We supply control gear to builders of ovens, dryers and air heaters, who ask for one unit to meter mains power into a heater bank.
We need an enclosed three-phase thyristor power regulator for mounting inside their locked control cabinets.

1. Volume: 1,000 a year. This is a middle-priced product and cost matters a good deal. Customers with hot cabinets often ventilate them already.
2. Supply and load: 415 V ±10%, 50 Hz, 50 A in each phase, continuous, into resistive heaters.
3. Control: follows a 0-10 V or 4-20 mA demand, with a soft start that the fitter can stretch to at least 20 s.
4. Cooling: no fan in the unit. Full output is wanted in cabinet air at 40 °C. If cooling fails, the unit must stop heating by itself.
5. Mounting: vertical plates already drilled for four M6 screws, 323 mm across by 200 mm up.
6. Room: 375 mm wide, 260 mm high, 140 mm out from the plate. Mass up to 7.5 kg, so that one fitter can hold it in place.
7. Cables: three line and three load cables of 16 mm² and an earth conductor come from trunking below, all with lugs for M6. A 6 mm control cable comes from above.
8. Faults: supplies can deliver 10 kA. A short in the heaters must not destroy the power semiconductors. The fitter restores the unit on the wall with hand tools.
9. Insulation: at least 5.5 mm through air and 8 mm along surfaces between mains power parts and earthed metal. All outer metal is earthed.
10. Maker: a small control-gear builder. It can pay for a few simple tools, but not for press tools for large covers. Assembly is by hand at a bench.

**Design reasoning**

**Heat decides the size**

Three phases at 415 V and 50 A make 36 kW (1.73 × 415 × 50). I choose one isolated dual thyristor module per phase, rated 1600 V and 106 A. The mains peak at +10% is 646 V, so the voltage margin is about 2.5. Separate stud thyristors would have live cases and need insulated coolers. With isolated bases, all three modules can sit on one earthed heat sink.

Each module loses about 50 W and each fuse 8 W, which makes 174 W. With the board I count 180 W.

The sink is a 6063 extrusion, 297 wide, 225.5 long and 56 high, with its fins upright on the wall. For fins this tall in still air, the usual rule puts the best gap near 7.5 mm. Mine taper from 6.7 at the root to 7.9 at the tip. The 29 gaps give about 0.67 m² (29 × 102.7 mm × 225.5 mm). At 4.0 W/m²K and a 50 K rise they shed about 134 W, and I estimate 48 W more from the deck and case. That makes 182 W against 180 W lost: full load in 40 °C air, with the sink at 90 °C.

A sink 40 high would take about 0.8 kg of aluminium off this 3.9 kg piece, in every unit sold. But its gaps have only 0.46 m². Even at a 60 K rise, where the air moves faster, they would shed about 122 W at 4.4 W/m²K, and deck and case 60 W. That is full load in 30 °C air, not 40 °C. Hot cabinets are often ventilated already, but not all of them, so I use up the 140 mm depth. The sink's output, and whether thyristors and board stand a sink that may reach 100 °C before the switch opens, are to be tested. The unit is 139.6 deep and weighs about 7.3 kg.

**The sink is the chassis**

One layout is a steel box with the sink bolted to it. The box then needs a cut-out for the modules, and everything has to be fitted inside its walls. I turn this round: the electrical parts stand on the sink's top face, the deck, and the case is lowered over them and screwed to the sink's flanks. The case also hangs the unit on the wall.

The 9.9 mm fin pitch makes this work. Every tapped hole in the deck lies on or near the middle of a gap, so drills and taps run out into air and miss the fins. The module's 80 mm screw spacing comes within 0.4 mm of a gap's middle at each end. Phases are ten pitches apart, 99 mm, which takes a 93 mm module. The base is 8 thick for the threads. The outer fins are about 6 thick, so that M4 case screws can be tapped into them.

An extrusion this wide is not flat enough for a module, so a band 40 wide is skimmed 0.5 deep. It takes the modules and the row of stand-offs beside them.

**One straight line of copper per phase**

A circuit breaker is too slow to save a thyristor, so each phase has a 63 A, 690 V semiconductor fuse. A fuse holder would add contacts and take room. I use fuses with bolted tags at 63.5 centres, and the fuse itself bridges the distance from line stud to module.

Both tags must lie level. Module and stand-off are 30 high and the copper link on them is 3 thick, but they stand 0.5 down in the skimmed band. The line post must therefore be 32.5 high. A bought 30 mm stand-off would need loose packing, so I have a post compression moulded in polyester compound (BMC) over two turned brass inserts. The mould is small and simple.

The fuse link joins the fuse to module terminal 1. The load link joins terminals 2 and 3 to the load stud, which makes the two thyristors an opposed pair. Both are cut from 3 mm copper and tinned. The narrowest metal beside a hole is 35 mm², so 50 A gives 1.4 A/mm². Cable lugs lie directly on tag or link, and the steel studs only clamp.

**Panels that let air and cables through**

At 1,000 a year, 1.5 mm mild steel, laser cut, folded and powder coated, needs no press tools. The case is one folding: front, two sides, wall flanges and a lip for the lid. On the wall its front faces down. A vented rear panel closes the top end, and a lid with turned-down edges faces the fitter. Both end panels stop 48 mm from the wall, so the fins stay open below and above. Slots above the deck let air past the fuses and board.

Power cables pass through a 272 × 25 opening in the front, and the earth conductor through a 21 mm window. The control cable enters by a grommet in the rear panel. A clear polycarbonate barrier lines the long opening and stands 5 mm proud of the edge nearest the wall.

The front lip would block a socket on the line nuts. I cut a 20 mm notch over each one, which also lets the fuse tag lift out.

**Control and earthing**

The firing board stands on seven spacers, 12 mm above the deck. It takes its supply from two fuse links. A bimetal switch on the deck opens at 100 °C and cuts the supply to the gate pulses. One that opens at 90 °C would trip at full load in 40 °C air. The switch resets itself on cooling, so a latch on the board, which the model doesn't show yet, must hold the pulses off until the mains is switched off and on.

The site's earth conductor has its own M6 stud. From a second stud, 6 mm² leads run to the case, the rear panel and a push-on tab under the lid.

**Order of assembly**

Terminal labels, studs, stand-offs, spacers and thermal switch go on the bare sink, then the line posts. Modules follow on thermal paste, then board, links, fuses and gate leads, all from above. The case, with its barrier already stuck in, is lowered over the sink and screwed to the outer fins. Rear panel, the free ends of the earth leads, and lid close the unit.

**Check against the brief**

- Volume and tooling: met, with an extrusion die, one small mould and steel-rule dies. Cost: not costed; makers' prices must be gathered before release.
- 415 V, 50 A: not shown. Modules are rated 106 A and fuses 63 A, but what they carry on a 90 °C sink and in the case's warm air must be worked out from their data, then tested in continuous running.
- Demand and soft start: to be tested on the finished board.
- Full output at 40 °C: to be tested. By my estimate sink, deck and case shed 134 + 48 = 182 W at a 50 K rise, against 180 W lost. That leaves only 2 W in hand with the sink at 90 °C, and 10 K from there to the switch.
- Stopping when hot: to be tested, together with the latch, without which heating would resume unannounced as the sink cools. There is no alarm contact.
- Mounting: not shown. Four 6.5 holes on 323 × 200 leave M6 screws 0.5 mm across the pitch, but the case screws can draw the sides in by 0.3 each. The holes must become slots across.
- Room: width and height met, at 340 of 375 and 231.5 of 260 over the grommet. Depth is 139.6 of 140 over the screw heads, before paint and folding errors: these must be added up, and lower lid screws chosen if they pass 0.4. Mass: met as drawn, at about 7.3 kg. The deep sink leaves only 0.4 mm of depth and about 0.2 kg, so both are to be measured on the first unit.
- Cables: seven M6 studs and a 6.4 bore for the control cable are there. The line cables have to turn out of the opening on a radius of only about 22 mm, which isn't shown to suit them: customers must be asked for their cable's least radius, and the line studs set further back if it is larger.
- 10 kA fault: to be tested. The board's supply leads have only the main fuses ahead of them, so they are kept short, sleeved and clipped.
- Restoring on the wall: met. Four lid screws and two M6 nuts free a fuse. The line lug shares one of those nuts, so it comes off too.
- Insulation: met for the power parts with lugs pointing sideways, where the nearest steel is 10.7 mm from a fuse tag. Missed if a loose line lug swings bare against the barrier: the way round the barrier's edge nearest the wall is then 5.2 mm (3.7 along its face and 1.5 across its thickness), short of both figures. Over its edge at the opening the way can be as short as 6.5 mm (1.5 across and the 5 it stands proud), short of the 8. Three insulating sleeves for the barrels of the line lugs must therefore come in the box, so that no bare metal touches the barrier; they aren't in the model yet, and their fit is to be checked on real lugs. The board's own gaps are to be tested.
- Earthing: every panel has its lead; resistance is to be tested.

Two more limits come with the layout. Live studs lie behind the open front, so the unit depends on its locked cabinet. Leakage also keeps the load studs live when the output is off, so service needs an isolator upstream.

design.py (build123d, millimetres) builds the pieces and their assembly, and ends with product, the parts list, where each made piece names the folder of its shop programs. Its other words: joins: how the copies of a body hold; order: each copy with the way it comes from, and how far; show: about six seconds of the product at work; stands: false if it is held, hung or bolted down; mounted: what a wall, door or bench holds; yearly: how many are made in a year; spec: the ratings, loads, sizes and flows of such a product; tools: tool points with their payload; harnesses: wires and cables with their ends, holds and runs, cut to length.

FILE: design.py
"""Enclosed three-phase thyristor power regulator, 415 V, 50 A, 36 kW, cooled without a fan."""
from build123d import *


# Heat sink
FIN_PITCH, FIN_GAPS = 9.9, 29
FIN_ROOT, FIN_TIP_R, FIN_ROOT_R = 3.2, 0.5, 1.5
FIN_TIP = 2  # thinner tips don't fill a die this wide
SINK_W, SINK_L, SINK_H = FIN_PITCH * (FIN_GAPS + 1), 225.5, 56
SINK_BASE = 8
DECK = 57  # height of the sink's top face; the holes in it open between the fins
SEAT_W, SEAT_REAR, SKIM = 40, 11, 0.5  # the band that is milled flat for modules and stand-offs
SEAT = DECK - SKIM

# Case, rear panel and lid
T, R = 1.5, 1.2
BEND = R + T
WIDTH, DEPTH, HEIGHT = 340, 230, 136
CASE_PLAY = 0.3  # a side, over sink and rear panel, for coats and folding; the screws draw the sides in
HALF_W, HALF_D = SINK_W / 2 + CASE_PLAY + T, DEPTH / 2
WALL_TOP, LIP_TOP, APRON_Z = 131, HEIGHT - T, 48
LIP_L, LIP_W = 280, 15
SOCKET_ROOM = 20  # notch in the front lip over each line nut
APRON_W, REAR_W = 2 * (HALF_W - BEND - T), SINK_W - 2 * BEND - T
WALL_HOLE, WALL_HOLES = 6.5, (323, 200)
OPENING, OPENING_Z = (272, 25), 106
WINDOW, WINDOW_X = 21, 133
VENT, VENTS, VENT_PITCH, VENT_X, VENT_Z = (30, 3), 42, 5.9, -6.5, 71.5
APRON_HOLE, APRON_PITCH, APRON_HOLE_Z = 3.5, 119, 52.5
REAR_VENT_Z = (74, 110)
REAR_TAB_W, REAR_TAB_Z = 18, (64, 123)
SKIRT_H, SKIRT_L, LID_PLAY, LID_HOLE = 10, 222, 0.7, 5
M4_CLEAR, CLINCH_HOLE = 4.5, 5.4
SIDE_SCREWS = [(y, 38.5) for y in (-77, 77)]
REAR_SCREWS = [(105, z) for z in (74, 113)]
LID_SCREW_X, LID_SCREW_Y = 98, 106.5
LID_SCREWS = [(x, y) for y in (-LID_SCREW_Y, LID_SCREW_Y) for x in (-LID_SCREW_X, LID_SCREW_X)]

# Clear barrier inside the front: it stands proud of the sill, and keeps lugs, fuse tags and cables off the steel
BARRIER, BARRIER_Z, BARRIER_R, BARRIER_PROUD = (288, 42, 1.5), 108, 3, 5
BARRIER_SLOT, BARRIER_SLOT_Y = [size - BARRIER_PROUD for size in OPENING], OPENING_Z + BARRIER_PROUD / 2 - BARRIER_Z

# Labels
FILM, LABEL_R = 0.2, 2
HAZARD_LABEL, HAZARD_AT = (25, 25), (-11.5, -66.5)
WARNING_LABEL, WARNING_AT = (45, 25), (-11.5, -93)
TERMINAL_LABEL, EARTH_LABEL_AT = (12, 8), (139, -107)
LINE_LABEL_AT, LOAD_LABEL_AT = (-12, -108), (9, -46)  # x from the middle of the phase

# One phase; x counts from the middle of its module
PHASES = [10 * FIN_PITCH * n for n in (-1, 0, 1)]
LINE_X, LINE_Y = -3 * FIN_PITCH, -96
POST_AF, POST_H, POST_END, POST_CONE, DRAFT = 21, 32.5, 19, 2, 1
INSERT_D, INSERT_L, GROOVE_D, GROOVE_W = 12, 14, 10, 2
INSERT_THREAD, INSERT_HOLE, INSERT_CORE = 10.5, 12, 5  # blind, so that no compound reaches the thread
STANDOFF_AF, STANDOFF_FOOT, STANDOFF_STUD = 15, 8, 16  # under each link's stud
FUSE_D, FUSE_L, FUSE_CAP, FUSE_CENTRES = 18, 44, 8, 63.5  # BS 88-4 tagged fuse
TAG_L, TAG_W, TAG_T = 77, 12.7, 1.2
LINK_T, LINK_R, LINK_EDGE, LINK_SIDE, STUD_OUT = 3, 3, 9, 6, 20  # half-hard copper
# Site cables are 16 mm2. Line lugs point to the right, behind the barrier, and their cables curve out over it on R22;
# load cables pass above them. The earth conductor enters by the window, the control cable by the rear grommet
M5_CLEAR, M6_CLEAR, STUD_D = 5.5, 6.6, 6  # M6 studs, for cable lugs with a 6.4 hole
MODULE_Y = LINE_Y + FUSE_CENTRES + STUD_OUT
MODULE, MODULE_FOOT, MODULE_HOLES = (93, 20, 30), 6, (-40, 40)  # 20 mm module, TO-240AA
TERMINALS, GATE_X, GATE_Y, CATHODE_Y = (-25, -5, 15), 30, 7.5, 3  # the gates are the outer tabs
LOAD_X = FIN_PITCH  # between two fins, and beyond the end of the line lug
SEAT_Y = MODULE_Y + SEAT_REAR - SEAT_W / 2
LINK_Z, BAR_Z = SEAT + MODULE[2], DECK + POST_H
LINE_STUD_TOP, EARTH_STUD_TOP = 103.5, 79
STUD_IN = 9  # length of a stud inside its insert

# Earth: the site's conductor has a stud to itself; from a second, leads run to studs welded inside case and rear panel,
# and to a push-on tab under the lid, which is pulled off to lay the lid aside
EARTH_AT = (13 * FIN_PITCH, -93)
BOND_AT = (-11 * FIN_PITCH, 70)
WELD_STUD_L, WELD_FLANGE = 16, 0.8
PANEL_STUDS = [Location((T - HALF_W, 20, 96), (0, 90, 0)), Location((-133, HALF_D - T, 94), (90, 0, 0))]
LID_TAB_AT, LID_TAB, LID_TAB_DROP = (-110, 5), (6.3, 10, 0.8), 5

# Firing board, thermal trip, and clips for the supply leads and the control cable
BOARD, BOARD_R, BOARD_AT = (170, 100, 1.6), 2, (4 * FIN_PITCH, 52)
BOARD_HOLE, SPACER_H = 3.2, 12
BOARD_HOLES = [(n * FIN_PITCH, -45) for n in (-8, -3, 3, 8)] + [(n * FIN_PITCH, 45) for n in (-8, 0, 8)]
CELL_PITCH, PLUG_X, PLUG_Y = 5.5 * FIN_PITCH, 11, -43.5  # a phase's two gate plugs on the board
FUSE_HOLDERS, HOLDER_HOLE = [(-56, 35), (-56, 21)], 2.7
BOARD_Z = DECK + SPACER_H
TRIP_AT, TRIP_HOLES, TRIP_EAR, TRIP_TAB, TRIP_H = (14 * FIN_PITCH, 24), (-12, 12), 0.8, 4.5, 19
CLIPS, CLIP_BORE, CLIP_REACH, CLIP_TAIL, CLIP_FOOT = [(-9 * FIN_PITCH, 45), (13 * FIN_PITCH, 95)], 6.4, 8.5, 3, 2
SUPPLY_WAY, CONTROL_WAY = [(x + CLIP_REACH, y, BOARD_Z + CLIP_BORE / 2 + 1) for x, y in CLIPS]
GROMMET_AT, GROMMET_HOLE, GROMMET_D, GROMMET_LIP = (CONTROL_WAY[0], CONTROL_WAY[2]), 9.5, 12.5, 1.5  # beside the signal terminal
BOARD_SCREWS = [(BOARD_AT[0] + x, BOARD_AT[1] + y) for x, y in BOARD_HOLES]
SPACERS = BOARD_SCREWS + CLIPS

# Tapped holes in the deck, by thread
LINE_STUDS = [(x + LINE_X, LINE_Y) for x in PHASES]
FUSE_STUDS = [(x + LINE_X, MODULE_Y - STUD_OUT) for x in PHASES]
LOAD_STUDS = [(x + LOAD_X, MODULE_Y - STUD_OUT) for x in PHASES]
MODULE_SCREWS = [(x + dx, MODULE_Y) for x in PHASES for dx in MODULE_HOLES]
TRIP_SCREWS = [(TRIP_AT[0], TRIP_AT[1] + dy) for dy in TRIP_HOLES]
TOOLING_HOLE = (-BOND_AT[0], BOND_AT[1])  # holds the fourth corner for milling
DECK_HOLES = {3: SPACERS + TRIP_SCREWS, 5: MODULE_SCREWS, 6: LINE_STUDS + FUSE_STUDS + LOAD_STUDS + [EARTH_AT, BOND_AT, TOOLING_HOLE]}

# Standard parts
WASHER_M5, WASHER_M6, NUT_H = 1, 1.6, 5.2
CONICAL_M5, CONICAL_M6, TOOTHED = 1, 1.2, 0.5
PITCH = {3: 0.5, 4: 0.7, 5: 0.8, 6: 1}
PAN_HEADS = {3: (5.6, 2.4), 4: (8, 3.1), 5: (9.5, 3.7)}
UP, DOWN = (Align.CENTER, Align.CENTER, Align.MIN), (Align.CENTER, Align.CENTER, Align.MAX)


def fold(corner, along, across):
    """Section of sheet bent square: its outer corner, and the signed length of each leg."""
    tx, ty = T * along / abs(along), T * across / abs(across)
    with BuildSketch(mode=Mode.PRIVATE) as section:
        with BuildLine():
            FilletPolyline((along, 0), (0, 0), (0, across), radius=BEND)
            FilletPolyline((along, ty), (tx, ty), (tx, across), radius=R)
            Line((along, 0), (along, ty))
            Line((0, across), (tx, across))
        make_face()
    return Pos(*corner) * section.sketch


def sink_profile():
    root, tip = (FIN_PITCH - FIN_ROOT) / 2, (FIN_PITCH - FIN_TIP) / 2
    with BuildSketch(mode=Mode.PRIVATE) as profile:
        Rectangle(SINK_W, SINK_H, align=(Align.CENTER, Align.MAX))
        with GridLocations(FIN_PITCH, 0, FIN_GAPS, 1):
            Polygon((-tip, -SINK_H), (tip, -SINK_H), (root, -SINK_BASE), (-root, -SINK_BASE), align=None, mode=Mode.SUBTRACT)
        fillet(profile.vertices().group_by(Axis.Y)[1], FIN_ROOT_R)
        fillet(profile.vertices().group_by(Axis.Y)[0].sort_by(Axis.X)[1:-1], FIN_TIP_R)
    return profile.sketch


def make_heat_sink():
    with BuildPart() as sink:
        with BuildSketch(Plane.XZ):
            add(sink_profile())
        extrude(amount=SINK_L / 2, both=True)
        with Locations((0, SEAT_Y)):
            Box(SINK_W, SEAT_W, SKIM, align=DOWN, mode=Mode.SUBTRACT)
        for thread, places in DECK_HOLES.items():
            with Locations(*places):
                Cylinder(thread / 2, SINK_BASE + FIN_ROOT_R, align=DOWN, mode=Mode.SUBTRACT)
        with Locations(*[(x, y, z - DECK) for x in (-SINK_W / 2, SINK_W / 2) for y, z in SIDE_SCREWS]):
            Cylinder(4 / 2, 2 * FIN_PITCH, rotation=(0, 90, 0), mode=Mode.SUBTRACT)
    return sink.part


def lid_lip(side):
    """The lip that carries two lid screws: side is -1 at the front, 1 at the rear."""
    with BuildPart(mode=Mode.PRIVATE) as lip:
        with BuildSketch(Plane.YZ):
            add(fold((side * HALF_D, LIP_TOP), -side * LIP_W, -2 * BEND))
        extrude(amount=LIP_L / 2, both=True)
        with Locations((0, side * LID_SCREW_Y, LIP_TOP)), GridLocations(2 * LID_SCREW_X, 0, 2, 1):
            Hole(CLINCH_HOLE / 2)
    return lip.part


def vent_row(x, z):
    with BuildSketch(mode=Mode.PRIVATE) as row:
        with Locations((x, z)), GridLocations(VENT_PITCH, 0, VENTS, 1):
            SlotOverall(*VENT, rotation=90)
    return row.sketch


def front_openings():
    """The opening for the power cables, the window for the earth conductor, and the holes in the apron."""
    with BuildSketch(mode=Mode.PRIVATE) as openings:
        with Locations((0, OPENING_Z)):
            SlotOverall(*OPENING)
        with Locations((WINDOW_X, VENT_Z)):
            RectangleRounded(WINDOW, WINDOW, T / 2)
        with Locations((0, APRON_HOLE_Z)), GridLocations(APRON_PITCH, 0, 3, 1):
            Circle(APRON_HOLE / 2)
    return openings.sketch


def make_case():
    with BuildPart() as case:
        # Half of the front, one side, and its wall flange
        with BuildSketch(Plane.XY.offset(DECK)):
            add(fold((HALF_W, -HALF_D), -HALF_W, DEPTH))
        extrude(amount=WALL_TOP - DECK)
        with BuildSketch(Plane.XZ.offset(-HALF_D)):
            add(fold((HALF_W - T, 0), WIDTH / 2 - HALF_W + T, DECK))
        extrude(amount=DEPTH - BEND)
        with BuildSketch(Plane.YZ), Locations(*SIDE_SCREWS, *REAR_SCREWS):
            Circle(M4_CLEAR / 2)
        extrude(amount=HALF_W, mode=Mode.SUBTRACT)
        mirror(about=Plane.YZ)
        with GridLocations(*WALL_HOLES, 2, 2):
            Hole(WALL_HOLE / 2)
        # Apron over the end of the sink's base, and lip
        with Locations((0, T / 2 - HALF_D, APRON_Z)):
            Box(APRON_W, T, DECK - APRON_Z, align=UP)
        add(lid_lip(-1))
        with Locations(*[(*p, LIP_TOP) for p in LINE_STUDS]):
            Hole(SOCKET_ROOM / 2, T)
        with BuildSketch(Plane.XZ.offset(HALF_D)):
            add([front_openings(), vent_row(VENT_X, VENT_Z)])
        extrude(amount=-T, mode=Mode.SUBTRACT)
    return case.part


def make_rear_panel():
    with BuildPart() as panel:
        with BuildSketch(Plane.XY.offset(REAR_TAB_Z[0])):
            add(fold((SINK_W / 2, HALF_D), -REAR_TAB_W, -REAR_TAB_W))
        extrude(amount=REAR_TAB_Z[1] - REAR_TAB_Z[0])
        with BuildSketch(Plane.YZ), Locations(*REAR_SCREWS):
            Circle(CLINCH_HOLE / 2)
        extrude(amount=HALF_W, mode=Mode.SUBTRACT)
        mirror(about=Plane.YZ)
        with Locations((0, HALF_D - T / 2, APRON_Z)):
            Box(REAR_W, T, WALL_TOP - APRON_Z, align=UP)
        add(lid_lip(1))
        with BuildSketch(Plane.XZ.offset(-HALF_D)):
            add([vent_row(0, z) for z in REAR_VENT_Z])
            with Locations(GROMMET_AT):
                Circle(GROMMET_HOLE / 2)
        extrude(amount=T, mode=Mode.SUBTRACT)
    return panel.part


def make_lid():
    edge = SINK_W / 2 - LID_PLAY
    with BuildPart() as lid:
        with BuildSketch(Plane.XZ):
            add(fold((edge, 0), -edge, -SKIRT_H))
        extrude(amount=HALF_D, both=True)
        # The skirt drops inside the case, and is cut back to clear its corners
        with Locations((edge, -HALF_D, -BEND - T), (edge, HALF_D, -BEND - T)):
            Box(2 * BEND, DEPTH - SKIRT_L, SKIRT_H, align=DOWN, mode=Mode.SUBTRACT)
        mirror(about=Plane.YZ)
        with Locations(*LID_SCREWS):
            Hole(LID_HOLE / 2)
    return lid.part


def make_barrier():
    with BuildPart() as barrier:
        with BuildSketch():
            RectangleRounded(*BARRIER[:2], BARRIER_R)
            with Locations((0, BARRIER_SLOT_Y)):
                SlotOverall(*BARRIER_SLOT, mode=Mode.SUBTRACT)
        extrude(amount=BARRIER[2])
    return barrier.part


def label(size):
    with BuildPart() as film:
        with BuildSketch():
            RectangleRounded(*size, LABEL_R)
        extrude(amount=FILM)
    return film.part


def make_hazard_label():
    return label(HAZARD_LABEL)


def make_warning_label():
    return label(WARNING_LABEL)


def make_terminal_label():
    return label(TERMINAL_LABEL)


def insert_body():
    with BuildPart(mode=Mode.PRIVATE) as body:
        with BuildSketch(Plane.XZ):
            Rectangle(INSERT_D / 2, INSERT_L, align=Align.MIN)
            with Locations((INSERT_D / 2, INSERT_L / 2)):
                Rectangle(INSERT_D - GROOVE_D, GROOVE_W, mode=Mode.SUBTRACT)
        revolve(axis=Axis.Z)
    return body.part


def make_insert():
    with BuildPart() as insert:
        add(insert_body())
        with Locations((0, 0, INSERT_L)):
            Hole(INSERT_CORE / 2, INSERT_HOLE)
            Hole(STUD_D / 2, INSERT_THREAD)
    return insert.part


def half_post():
    """The insulator's outside above its parting line."""
    with BuildPart(mode=Mode.PRIVATE) as post:
        with BuildSketch():
            RegularPolygon(POST_AF / 2, 6, major_radius=False, rotation=30)
        extrude(amount=POST_H / 2, taper=DRAFT)
        with BuildSketch(Plane.XZ):
            Polygon((POST_END / 2, POST_H / 2), (POST_END / 2 + 2 * POST_CONE, POST_H / 2 - POST_CONE),
                    (POST_END / 2 + 2 * POST_CONE, POST_H / 2), align=None)
        revolve(axis=Axis.Z, mode=Mode.SUBTRACT)
    return post.part


def make_insulator():
    with BuildPart() as post:
        add(half_post())
        with Locations((0, 0, POST_H / 2 - INSERT_L)):
            add(insert_body(), mode=Mode.SUBTRACT)
        mirror(about=Plane.XY)
    return post.part


def make_fuse_link():
    left, right = LINE_X - LINK_EDGE, TERMINALS[0] + LINK_SIDE
    with BuildPart() as link:
        with BuildSketch():
            with Locations(((left + right) / 2, -STUD_OUT / 2)):
                RectangleRounded(right - left, STUD_OUT + 2 * LINK_EDGE, LINK_R)
        extrude(amount=LINK_T)
        with Locations((TERMINALS[0], 0)):
            Hole(M5_CLEAR / 2)
        with Locations((LINE_X, -STUD_OUT)):
            Hole(M6_CLEAR / 2)
    return link.part


def make_load_link():
    left, right = TERMINALS[1] - LINK_SIDE, TERMINALS[2] + LINK_SIDE
    nose = -STUD_OUT - LINK_EDGE
    with BuildPart() as link:
        with BuildSketch() as outline:
            Polygon((right, LINK_EDGE), (left, LINK_EDGE), (left, -LINK_EDGE), (LOAD_X - STUD_D, nose),
                    (LOAD_X + STUD_D, nose), (right, -LINK_EDGE), align=None)
            fillet(outline.vertices(), LINK_R)
        extrude(amount=LINK_T)
        with Locations(*[(x, 0) for x in TERMINALS[1:]]):
            Hole(M5_CLEAR / 2)
        with Locations((LOAD_X, -STUD_OUT)):
            Hole(M6_CLEAR / 2)
    return link.part


def make_firing_board():
    with BuildPart() as board:
        with BuildSketch():
            RectangleRounded(*BOARD[:2], BOARD_R)
        extrude(amount=BOARD[2])
        with Locations(*BOARD_HOLES):
            Hole(BOARD_HOLE / 2)
        with Locations(*FUSE_HOLDERS):
            Hole(HOLDER_HOLE / 2)
    return board.part


# Bought parts
def make_module():
    length, width, height = MODULE
    with BuildPart() as module:
        Box(length, width, MODULE_FOOT, align=UP)
        Box(68, width, height - 8, align=UP)
        with Locations((TERMINALS[1], 0)):
            Box(58, width, height - 1, align=UP)
        with Locations(*[(x, 0, height) for x in TERMINALS]):
            Box(12, 13, 1, align=DOWN)
            Hole(5 / 2, 9)
        with Locations(*[(GATE_X, side * y, height) for side in (-1, 1) for y in (GATE_Y, CATHODE_Y)]):
            Box(2.8, 0.8, 8, align=DOWN)
        with Locations(*[(x, 0) for x in MODULE_HOLES]):
            Hole(6.3 / 2)
    return module.part


def make_fuse():
    with BuildPart() as fuse:
        with Locations((0, FUSE_L / 2, 0)):
            Box(TAG_W, (TAG_L - FUSE_L) / 2, TAG_T, align=(Align.CENTER, Align.MIN, Align.MIN))
            Box(TAG_W, TAG_T, FUSE_D * 0.75, align=(Align.CENTER, Align.MIN, Align.MIN))
        with Locations(Location((0, FUSE_L / 2, FUSE_D / 2 + 0.5), (90, 0, 0))):
            Cylinder(FUSE_D / 2, FUSE_CAP, align=UP)
            Cylinder(FUSE_D / 2 - 0.5, FUSE_L / 2, align=UP)
        with Locations((0, FUSE_CENTRES / 2)):
            Hole(6.6 / 2)
        mirror(about=Plane.XZ)
    return fuse.part


def make_trip():
    with BuildPart() as trip:
        with BuildSketch():
            SlotCenterToCenter(TRIP_HOLES[1] - TRIP_HOLES[0], 8, rotation=90)
        extrude(amount=TRIP_EAR)
        Cylinder(8, TRIP_H - 8, align=UP)
        with GridLocations(2 * TRIP_TAB, 0, 2, 1):
            Box(0.8, 4.8, TRIP_H, align=UP)
        with Locations(*[(0, y) for y in TRIP_HOLES]):
            Hole(3.4 / 2)
    return trip.part


def make_spacer():
    with BuildPart() as spacer:
        with BuildSketch():
            RegularPolygon(5.5 / 2, 6, major_radius=False)
        extrude(amount=SPACER_H)
        Cylinder(3 / 2, 6, align=DOWN)
        with Locations((0, 0, SPACER_H)):
            Hole(3 / 2, 7)
    return spacer.part


def make_clip():
    with BuildPart() as clip:
        with BuildSketch(Plane.XZ):
            with Locations((-CLIP_TAIL, 0)):
                Rectangle(CLIP_REACH + CLIP_TAIL, CLIP_FOOT, align=Align.MIN)
            with Locations((CLIP_REACH, CLIP_BORE / 2 + 1)):
                Circle(CLIP_BORE / 2 + 1)
                Circle(CLIP_BORE / 2, mode=Mode.SUBTRACT)
        extrude(amount=4, both=True)
        Hole(3.4 / 2)
    return clip.part


def make_grommet():
    with BuildPart() as grommet:
        Cylinder(GROMMET_HOLE / 2, T)
        with Locations(*[(0, 0, side * (T + GROMMET_LIP) / 2) for side in (-1, 1)]):
            Cylinder(GROMMET_D / 2, GROMMET_LIP)
        rims = grommet.edges().filter_by(GeomType.CIRCLE).sort_by(Axis.Z)
        fillet([rims[0], rims[-1]], 1)
        Hole(CLIP_BORE / 2)
    return grommet.part


def make_screw(d, length):
    head_d, head_h = PAN_HEADS[d]
    with BuildPart() as screw:
        Cylinder(head_d / 2, head_h, align=UP)
        fillet(screw.edges().sort_by(Axis.Z)[-1], head_h * 0.55)
        Cylinder(d / 2, length, align=DOWN)
        with Locations((0, 0, head_h)), PolarLocations(0, 2, angular_range=180):
            Box(d, d / 4, head_h * 0.6, align=DOWN, mode=Mode.SUBTRACT)
    return screw.part


def make_stud(length):
    with BuildPart() as stud:
        Cylinder(STUD_D / 2, length, align=DOWN)
        chamfer(stud.edges().filter_by(GeomType.CIRCLE), 0.6)
    return stud.part


def make_standoff():
    with BuildPart() as standoff:
        with Locations((0, 0, MODULE[2] + STANDOFF_STUD)):
            add(make_stud(STANDOFF_FOOT + MODULE[2] + STANDOFF_STUD))
        with BuildSketch():
            RegularPolygon(STANDOFF_AF / 2, 6, major_radius=False)
        extrude(amount=MODULE[2])
    return standoff.part


def make_lid_tab():
    width, length, thickness = LID_TAB
    with BuildPart() as tab:
        Box(width, thickness, LID_TAB_DROP + thickness, align=DOWN)
        with Locations((0, -length / 2, 0), (0, length / 2, -LID_TAB_DROP)):
            Box(*LID_TAB, align=DOWN)
    return tab.part


def make_weld_stud():
    with BuildPart() as stud:
        Cylinder(7.5 / 2, WELD_FLANGE, align=UP)
        Cylinder(STUD_D / 2, WELD_STUD_L, align=UP)
    return stud.part


def make_washer(bore, outside, thickness):
    with BuildPart() as washer:
        Cylinder(outside / 2, thickness, align=UP)
        Hole(bore / 2)
    return washer.part


def make_nut():
    with BuildPart() as nut:
        Cylinder(5.8, NUT_H, align=UP)
        chamfer(nut.edges().filter_by(GeomType.CIRCLE), 0.7)
        with BuildSketch():
            RegularPolygon(10 / 2, 6, major_radius=False)
        extrude(amount=NUT_H, mode=Mode.INTERSECT)
        Hole(STUD_D / 2)
    return nut.part


def make_clinch_nut():
    with BuildPart() as nut:
        Cylinder(7.9 / 2, 2, align=UP)
        Cylinder(CLINCH_HOLE / 2, 0.9, align=DOWN)
        Hole(4 / 2)
    return nut.part


def on_sides(places, x, facing=1):
    """Places (y, z) on the left side and then the right, with z pointing outward (or inward: -1)."""
    return [Location((side * x, y, z), (0, side * facing * 90, 0)) for side in (-1, 1) for y, z in places]


TERMINAL_SCREWS = [(x + dx, MODULE_Y) for x in PHASES for dx in TERMINALS]
# Each seat takes a plain washer, a conical spring washer, and a screw or nut
# Ring terminals lie under the plain washers, where their thickness is left out
EARTH_LUG_Z = DECK + WASHER_M6 + CONICAL_M6 + NUT_H  # on the nut that locks the stud to a bare spot of the sink
PANEL_SEATS = [stud * Pos(Z=WELD_FLANGE + WASHER_M6) for stud in PANEL_STUDS]  # on a washer that backs the whole ring
M5_SEATS = [Pos(*p, SEAT + MODULE_FOOT) for p in MODULE_SCREWS] + [Pos(*p, BAR_Z) for p in TERMINAL_SCREWS]
M6_SEATS = ([Pos(*p, BAR_Z + TAG_T) for p in LINE_STUDS + FUSE_STUDS] + [Pos(*p, BAR_Z) for p in LOAD_STUDS]
            + [Pos(*p, z) for z in (DECK, EARTH_LUG_Z) for p in (EARTH_AT, BOND_AT)] + PANEL_SEATS)

if __name__ == "__main__":
    insulator, insert, module, fuse = make_insulator(), make_insert(), make_module(), make_fuse()
    fuse_link, load_link, standoff, clip = make_fuse_link(), make_load_link(), make_standoff(), make_clip()
    foot_stud, line_stud, spacer, nut, clinch_nut = make_stud(20), make_stud(23), make_spacer(), make_nut(), make_clinch_nut()
    small_screw, case_screw, terminal_screw, module_screw = make_screw(3, 6), make_screw(4, 8), make_screw(5, 12), make_screw(5, 16)
    washer5, conical5 = make_washer(5.3, 10, WASHER_M5), make_washer(5.1, 10, CONICAL_M5)
    washer6, conical6 = make_washer(6.4, 12, WASHER_M6), make_washer(6.1, 12, CONICAL_M6)
    toothed, weld_stud, terminal_label = make_washer(4.3, 8, TOOTHED), make_weld_stud(), make_terminal_label()
    case_seats = on_sides(SIDE_SCREWS, HALF_W) + on_sides(REAR_SCREWS, HALF_W) + [Location((*p, HEIGHT)) for p in LID_SCREWS]
    assembly = Compound(children=[
        Location((0, 0, DECK)) * make_heat_sink(),  # Heat sink-1
        Location((0, 0, 0)) * make_case(),  # Case-1
        Location((0, 0, 0)) * make_rear_panel(),  # Rear panel-1
        Location((0, 0, HEIGHT)) * make_lid(),  # Lid-1
        Location((0, T + BARRIER[2] - HALF_D, BARRIER_Z), (90, 0, 0)) * make_barrier(),  # Barrier-1
        Location((GROMMET_AT[0], HALF_D - T / 2, GROMMET_AT[1]), (90, 0, 0)) * make_grommet(),  # Grommet-1
        *[Location((*p, LIP_TOP - T), (180, 0, 0)) * clinch_nut for p in LID_SCREWS],  # Clinch nut
        *[place * clinch_nut for place in on_sides(REAR_SCREWS, SINK_W / 2 - T, -1)],  # Clinch nut
        *[place * toothed for place in case_seats],  # Toothed washer
        *[place * Pos(Z=TOOTHED) * case_screw for place in case_seats],  # Case screw
        *[Location((*p, DECK + POST_H / 2)) * insulator for p in LINE_STUDS],  # Insulator
        *[Location((*p, DECK + INSERT_L), (180, 0, 0)) * insert for p in LINE_STUDS],  # Insert
        *[Location((*p, BAR_Z - INSERT_L)) * insert for p in LINE_STUDS],  # Insert
        *[Location((*p, DECK + STUD_IN)) * foot_stud for p in LINE_STUDS],  # Foot stud
        *[Location((*p, LINE_STUD_TOP)) * line_stud for p in LINE_STUDS],  # Line stud
        *[Location((*p, EARTH_STUD_TOP)) * make_stud(30) for p in (EARTH_AT, BOND_AT)],  # Earth stud
        *[place * weld_stud for place in PANEL_STUDS],  # Weld stud
        Location((*LID_TAB_AT, LIP_TOP)) * make_lid_tab(),  # Earth tab-1
        *[Location((x, MODULE_Y, SEAT)) * module for x in PHASES],  # Thyristor module
        *[Location((x, MODULE_Y, LINK_Z)) * fuse_link for x in PHASES],  # Fuse link
        *[Location((x, MODULE_Y, LINK_Z)) * load_link for x in PHASES],  # Load link
        *[Location((*p, SEAT)) * standoff for p in FUSE_STUDS + LOAD_STUDS],  # Standoff
        *[Location((x, y + FUSE_CENTRES / 2, BAR_Z)) * fuse for x, y in LINE_STUDS],  # Fuse
        *[seat * washer5 for seat in M5_SEATS],  # Washer M5
        *[seat * Pos(Z=WASHER_M5) * conical5 for seat in M5_SEATS],  # Spring washer M5
        *[seat * Pos(Z=WASHER_M5 + CONICAL_M5) * module_screw for seat in M5_SEATS[:6]],  # Module screw
        *[seat * Pos(Z=WASHER_M5 + CONICAL_M5) * terminal_screw for seat in M5_SEATS[6:]],  # Terminal screw
        *[seat * washer6 for seat in M6_SEATS],  # Washer M6
        *[seat * Pos(Z=-WASHER_M6) * washer6 for seat in PANEL_SEATS],  # Washer M6
        *[seat * Pos(Z=WASHER_M6) * conical6 for seat in M6_SEATS],  # Spring washer M6
        *[seat * Pos(Z=WASHER_M6 + CONICAL_M6) * nut for seat in M6_SEATS],  # Nut
        *[Location((*p, DECK)) * spacer for p in SPACERS],  # Spacer
        Location((*BOARD_AT, BOARD_Z)) * make_firing_board(),  # Firing board-1
        *[Location((*p, BOARD_Z)) * clip for p in CLIPS],  # Cable clip
        Location((*TRIP_AT, DECK)) * make_trip(),  # Thermal trip-1
        *[Location((*p, BOARD_Z + BOARD[2])) * small_screw for p in BOARD_SCREWS],  # Small screw
        *[Location((*p, BOARD_Z + CLIP_FOOT)) * small_screw for p in CLIPS],  # Small screw
        *[Location((*p, DECK + TRIP_EAR)) * small_screw for p in TRIP_SCREWS],  # Small screw
        Location((*HAZARD_AT, HEIGHT)) * make_hazard_label(),  # Hazard label-1
        Location((*WARNING_AT, HEIGHT)) * make_warning_label(),  # Warning label-1
        *[Location((x + dx, y, DECK)) * terminal_label for dx, y in (LINE_LABEL_AT, LOAD_LABEL_AT) for x in PHASES],  # Terminal label
        Location((*EARTH_LABEL_AT, DECK)) * terminal_label,  # Earth label-1
    ])


def copies(name, first, last):
    return [f"{name}-{n}" for n in range(first, last + 1)]


def put(names, way=(0, 0, 1), travel=50):
    return {"put": names, "from": way, "travel": travel}


def screw_on(first, last, way):
    """Case screws, locked by toothed washers."""
    return [put(copies(name, first, last), way, 20) for name in ("Toothed washer", "Case screw")]


def nuts_on(first, last, way=(0, 0, 1)):
    return [put(copies(name, first, last), way, 25) for name in ("Washer M6", "Spring washer M6", "Nut")]


def gate_leads(phase, side, length):
    """The twisted pair of one thyristor: side is -1 for the one whose cathode is the line, 1 for its partner."""
    n = 2 * phase + (side > 0) + 1
    x, y = PHASES[phase] + GATE_X, MODULE_Y - side * (GATE_Y + CATHODE_Y) / 2
    return {"name": f"Gate {n}", "after": "Nut-13",
            "ends": {"board": {"board": "Firing board-1", "ref": f"J1{n}", "keyed": "numbered sleeve"},
                     "module": {"on": f"Thyristor module-{phase + 1}", "by": "spade 2.8", "at": [x, y, LINK_Z], "out": [0, 0, 1], "row": [0, 1, 0],
                                "pins": {"G": [x, MODULE_Y - side * GATE_Y, LINK_Z], "K": [x, MODULE_Y - side * CATHODE_Y, LINK_Z]}}},
            "runs": [{"via": ["board", length, "module"], "cover": "twisted"}],
            "wires": [[f"G{n}", "board.1", "module.G", "0.5 mm2 silicone 600 V white", 0.05],
                      [f"K{n}", "board.2", "module.K", "0.5 mm2 silicone 600 V orange", 0.05]]}


def panel_ring(n, leaves, after):
    seat = Plane(PANEL_SEATS[n - 1])
    return {"on": f"Weld stud-{n}", "by": "ring M6", "at": seat.origin, "out": leaves, "row": seat.z_dir, "after": after}


def bond_lead(panel, leaves, length, end):
    """The earth lead of one panel: the way it leaves its ring on the sink, and its end on the panel."""
    return {"name": f"{panel} earth", "after": "Nut-11",
            "ends": {"sink": {"on": "Earth stud-2", "by": "ring M6", "at": [*BOND_AT, EARTH_LUG_Z], "out": leaves, "row": [0, 0, 1]}, "panel": end},
            "runs": [["sink", length, "panel"]],
            "wires": [["PE", "sink.1", "panel.1", "6 mm2 silicone green-yellow"]]}


lid_spade = {"on": "Earth tab-1", "by": "spade 6.3", "out": [0, 1, 0], "row": [1, 0, 0],
             "at": [LID_TAB_AT[0], LID_TAB_AT[1] + LID_TAB[1], LIP_TOP - LID_TAB_DROP - LID_TAB[2] / 2]}
bond_leads = [bond_lead("Case", [-1, -2, 0], 58, panel_ring(1, [0, 2, -1], "Washer M6-16")),
              bond_lead("Rear panel", [1, 2, 0], 52, panel_ring(2, [2, 0, -1], "Washer M6-17")),
              bond_lead("Lid", [-2, 1, 0], 160, lid_spade)]
# The taps to the board's fuses are laid short-circuit proof: short, sleeved and clipped clear of the deck
supply_leads = {
    "name": "Board supply", "after": "Load link-3",
    "ends": {"board": {"board": "Firing board-1", "ref": "J1", "out": [-1, 0, 0]},
             "l1": {"on": "Fuse link-1", "by": "ring M5", "at": [*TERMINAL_SCREWS[0], BAR_Z], "out": [0, 1, 0], "row": [0, 0, 1]},
             "l2": {"on": "Fuse link-2", "by": "ring M5", "at": [*TERMINAL_SCREWS[3], BAR_Z], "out": [-1, 1, 0], "row": [0, 0, 1]}},
    "holds": {"clip": {"by": "Cable clip-1", "at": SUPPLY_WAY, "along": [0, 1, 0]}},
    "runs": [{"via": via, "cover": "white sleeve"} for via in (["l1", 78, "clip"], ["l2", 78, "clip"], ["clip", 60, "board"])],
    "wires": [["L1", "l1.1", "board.1", "1.5 mm2 silicone 600 V brown", 0.02], ["L2", "l2.1", "board.2", "1.5 mm2 silicone 600 V black", 0.02]]}
trip_leads = {
    "name": "Trip", "after": "Small screw-1",
    "ends": {"board": {"board": "Firing board-1", "ref": "J3"},
             "trip": {"on": "Thermal trip-1", "by": "spade 4.8", "at": [*TRIP_AT, DECK + TRIP_H], "out": [0, 0, 1], "row": [1, 0, 0], "pitch": 2 * TRIP_TAB}},
    "runs": [{"via": ["board", 70, "trip"], "cover": "twisted"}],
    "wires": [["+15V", "board.1", "trip.1", "AWG22 silicone 600 V blue", 0.2], ["ARMED", "board.2", "trip.2", "AWG22 silicone 600 V blue", 0.2]]}
GATE_LENGTHS = [(75, 105), (50, 70), (75, 70)]
BLUE = "#0a4fa8 paint"

product = {
    "name": "Three-phase thyristor power regulator",
    "yearly": 1000,
    "pieces": {
        "Heat sink": {"folder": "heat_sink", "material": "aluminium 6063-T6", "finish": "black anodised",
                      "threads": [{"male": False, "d": d, "pitch": PITCH[d], "from": [*p, 0], "to": [*p, -SINK_BASE]} for d in DECK_HOLES for p in DECK_HOLES[d]]},
        "Case": {"folder": "case", "material": "mild steel S235", "finish": BLUE},
        "Rear panel": {"folder": "rear_panel", "material": "mild steel S235", "finish": BLUE},
        "Lid": {"folder": "lid", "material": "mild steel S235", "finish": BLUE},
        "Barrier": {"folder": "barrier", "material": "PC V0", "finish": "clear"},
        "Insulator": {"folder": "insulator", "material": "BMC", "finish": "#d8322c plastic"},
        "Insert": {"folder": "insert", "material": "brass C360", "finish": "brass"},
        "Fuse link": {"folder": "fuse_link", "material": "copper ETP", "finish": "tin"},
        "Load link": {"folder": "load_link", "material": "copper ETP", "finish": "tin"},
        "Firing board": {"folder": "firing_board", "material": "FR4", "finish": "green plastic"},  # the controller's firmware is left out
        "Hazard label": {"folder": "hazard_label", "material": "PVC", "finish": "#ecd51c plastic"},
        "Warning label": {"folder": "warning_label", "material": "PVC", "finish": "#ecd51c plastic"},
        "Terminal label": {"folder": "terminal_label", "material": "polyester film", "finish": "white plastic"},
        "Earth label": {"folder": "terminal_label", "material": "polyester film", "finish": "#1f8a3c plastic"},
        "Thyristor module": {"bought": "dual thyristor module TO-240AA 1600 V 106 A, tabs G-K-K-G, loss 50 W", "finish": "black plastic", "grams": 95,
                             "threads": [{"male": False, "d": 5, "pitch": 0.8, "from": [x, 0, MODULE[2]], "to": [x, 0, MODULE[2] - 9]} for x in TERMINALS]},
        "Fuse": {"bought": "semiconductor fuse BS 88-4 with bolted tags 690 V 63 A, loss 8 W", "finish": "#e4e6e4 paint", "material": "porcelain", "grams": 40},
        "Thermal trip": {"bought": "bimetal disc thermostat, opens at 100 C, silver contacts", "finish": "black plastic", "grams": 6},
        "Spacer": {"bought": "hexagon spacer M3 x 12 male-female", "finish": "brass", "material": "brass C360", "grams": 2.5,
                   "threads": [{"male": True, "d": 3, "pitch": 0.5, "from": [0, 0, 0], "to": [0, 0, -6]},
                               {"male": False, "d": 3, "pitch": 0.5, "from": [0, 0, SPACER_H], "to": [0, 0, SPACER_H - 7]}]},
        "Cable clip": {"bought": "heat-stabilised nylon P-clip 6.4", "finish": "white plastic", "material": "PA6", "grams": 0.5},
        "Grommet": {"bought": "open grommet 6.4 for a 9.5 hole in 1.5 sheet", "finish": "black rubber", "material": "rubber EPDM", "grams": 0.4},
        "Standoff": {"bought": "insulating stand-off M6 x 30 male-male, glass-filled polyester, 1000 V", "finish": "black plastic", "grams": 20,
                     "threads": [{"male": True, "d": 6, "pitch": 1, "from": [0, 0, z], "to": [0, 0, z + length]}
                                 for z, length in ((0, -STANDOFF_FOOT), (MODULE[2], STANDOFF_STUD))]},
        "Clinch nut": {"bought": "CLINCH M4"},
        "Case screw": {"bought": "ISO7045 M4x8", "finish": "blackened steel"},
        "Toothed washer": {"bought": "serrated lock washer DIN 6798 A 4.3", "finish": "zinc steel", "material": "spring steel", "grams": 0.1},
        "Foot stud": {"bought": "ISO4026 M6x20"},
        "Line stud": {"bought": "ROD M6x23"},
        "Earth stud": {"bought": "ROD M6x30"},
        "Earth tab": {"bought": "cranked spot-weld tab 6.3 x 0.8 DIN 46244", "finish": "nickel", "material": "steel DC01", "grams": 1},
        "Weld stud": {"bought": "weld stud ISO 13918 PT M6x16", "finish": "copper", "material": "mild steel S235", "grams": 2.5,
                      "threads": [{"male": True, "d": 6, "pitch": 1, "from": [0, 0, WELD_FLANGE], "to": [0, 0, WELD_STUD_L]}]},
        "Module screw": {"bought": "ISO7045 M5x16"},
        "Terminal screw": {"bought": "ISO7045 M5x12"},
        "Small screw": {"bought": "ISO7045 M3x6"},
        "Washer M5": {"bought": "ISO7089 M5"},
        "Washer M6": {"bought": "ISO7089 M6"},
        "Spring washer M5": {"bought": "conical spring washer NF E25-511 Z5", "finish": "zinc steel", "material": "spring steel", "grams": 0.5},
        "Spring washer M6": {"bought": "conical spring washer NF E25-511 Z6", "finish": "zinc steel", "material": "spring steel", "grams": 0.8},
        "Nut": {"bought": "ISO4032 M6"},
    },
    "joins": [
        *[[name, "Case-1", "press"] for name in copies("Clinch nut", 1, 2)],
        *[[name, "Rear panel-1", "press"] for name in copies("Clinch nut", 3, 8)],
        ["Weld stud-1", "Case-1", "weld"], ["Weld stud-2", "Rear panel-1", "weld"], ["Earth tab-1", "Lid-1", "weld"],
        ["Barrier-1", "Case-1", "glue"],  # acrylic transfer adhesive, all round the opening
        ["Grommet-1", "Rear panel-1", "snap"],
        *[[post, name, "overmould"] for post, name in zip(2 * copies("Insulator", 1, 3), copies("Insert", 1, 6))],
        *[[name, "Lid-1", "glue"] for name in ("Hazard label-1", "Warning label-1")],
        *[[name, "Heat sink-1", "glue"] for name in copies("Terminal label", 1, 6) + ["Earth label-1"]],
    ],
    "order": [
        {"put": ["Heat sink-1"]},
        put(copies("Terminal label", 1, 6) + ["Earth label-1"]),
        # Foot studs, line studs, stand-offs, spacers and small screws take thread locker, which no join names
        put(copies("Foot stud", 1, 3) + copies("Standoff", 1, 6) + copies("Spacer", 1, 9) + copies("Earth stud", 1, 2) + ["Thermal trip-1"]),
        put(copies("Small screw", 10, 11)),
        # Each insulator is moulded round its inserts, then screwed down its foot stud
        *[step for n in (1, 2, 3) for step in (
            {"group": f"post {n}", "steps": [{"put": [f"Insert-{n}", f"Insert-{n + 3}"]}, put([f"Insulator-{n}"])]}, put([f"@post {n}"]))],
        put(copies("Line stud", 1, 3)),
        put(copies("Thyristor module", 1, 3)),  # on thermal paste, whose film is left out
        *[put(copies(name, 1, 6)) for name in ("Washer M5", "Spring washer M5", "Module screw")],
        put(["Firing board-1"] + copies("Cable clip", 1, 2)),
        put(copies("Small screw", 1, 9)),
        put(copies("Fuse link", 1, 3) + copies("Load link", 1, 3)),
        put(copies("Washer M5", 7, 15)), put(copies("Spring washer M5", 7, 15)), put(copies("Terminal screw", 1, 9)),
        put(copies("Fuse", 1, 3)),
        *nuts_on(1, 11), *nuts_on(12, 13),
        {"group": "case", "steps": [{"put": ["Case-1"]}, put(["Weld stud-1"], (1, 0, 0)), put(copies("Clinch nut", 1, 2), (0, 0, -1), 10),
                                    put(["Barrier-1"], (0, 1, 0), 30)]},
        put(["@case"], travel=146),
        *screw_on(1, 2, (-1, 0, 0)), *screw_on(3, 4, (1, 0, 0)),
        {"group": "rear", "steps": [{"put": ["Rear panel-1"]}, put(["Weld stud-2"], (0, -1, 0)), put(copies("Clinch nut", 3, 4), (0, 0, -1), 10),
                                    put(copies("Clinch nut", 5, 6), (1, 0, 0), 10), put(copies("Clinch nut", 7, 8), (-1, 0, 0), 10),
                                    put(["Grommet-1"], (0, 1, 0), 10)]},
        put(["@rear"], (0, 1, 0), 30),
        *screw_on(5, 6, (-1, 0, 0)), *screw_on(7, 8, (1, 0, 0)),
        put(["Washer M6-16"], (1, 0, 0), 25), *nuts_on(14, 14, (1, 0, 0)),
        put(["Washer M6-17"], (0, -1, 0), 25), *nuts_on(15, 15, (0, -1, 0)),
        {"group": "lid", "steps": [{"put": ["Lid-1"]}, put(["Earth tab-1"], (0, 0, -1))]},
        put(["@lid"]),
        *screw_on(9, 12, (0, 0, 1)),
        put(["Hazard label-1", "Warning label-1"]),
    ],
    "harnesses": [supply_leads, trip_leads, *bond_leads,
                  *[gate_leads(phase, side, length) for phase, pair in enumerate(GATE_LENGTHS) for side, length in zip((-1, 1), pair)]],
    "show": [{"light": True, "seconds": 6}],
    "stands": False, "mounted": ["Case-1"],
    "spec": {"size": [WIDTH, 232, 140], "grams": 7300, "volts": 415, "amps": 50, "hz": 50, "ka": 10, "watts_lost": 180, "cooling": "AN", "ip": "IP00",
             "swap": {"pull": [0, 0, 1], "grip": "Fuse-1", "release": "two M6 nuts", "live": False, "tools": True},
             "mates": [*[["Heat sink-1", "sink 20", [x, MODULE_Y, SEAT], [0, 0, 1]] for x in PHASES],
                       ["Thyristor module-1", "module 20"], ["Fuse-1", "BS 88-4 tags at 63.5"], ["Case-1", "wall fixing 323 x 200"],
                       *[[name, "stud M6"] for name in copies("Line stud", 1, 3) + copies("Standoff", 4, 6) + ["Earth stud-1"]]]},
}
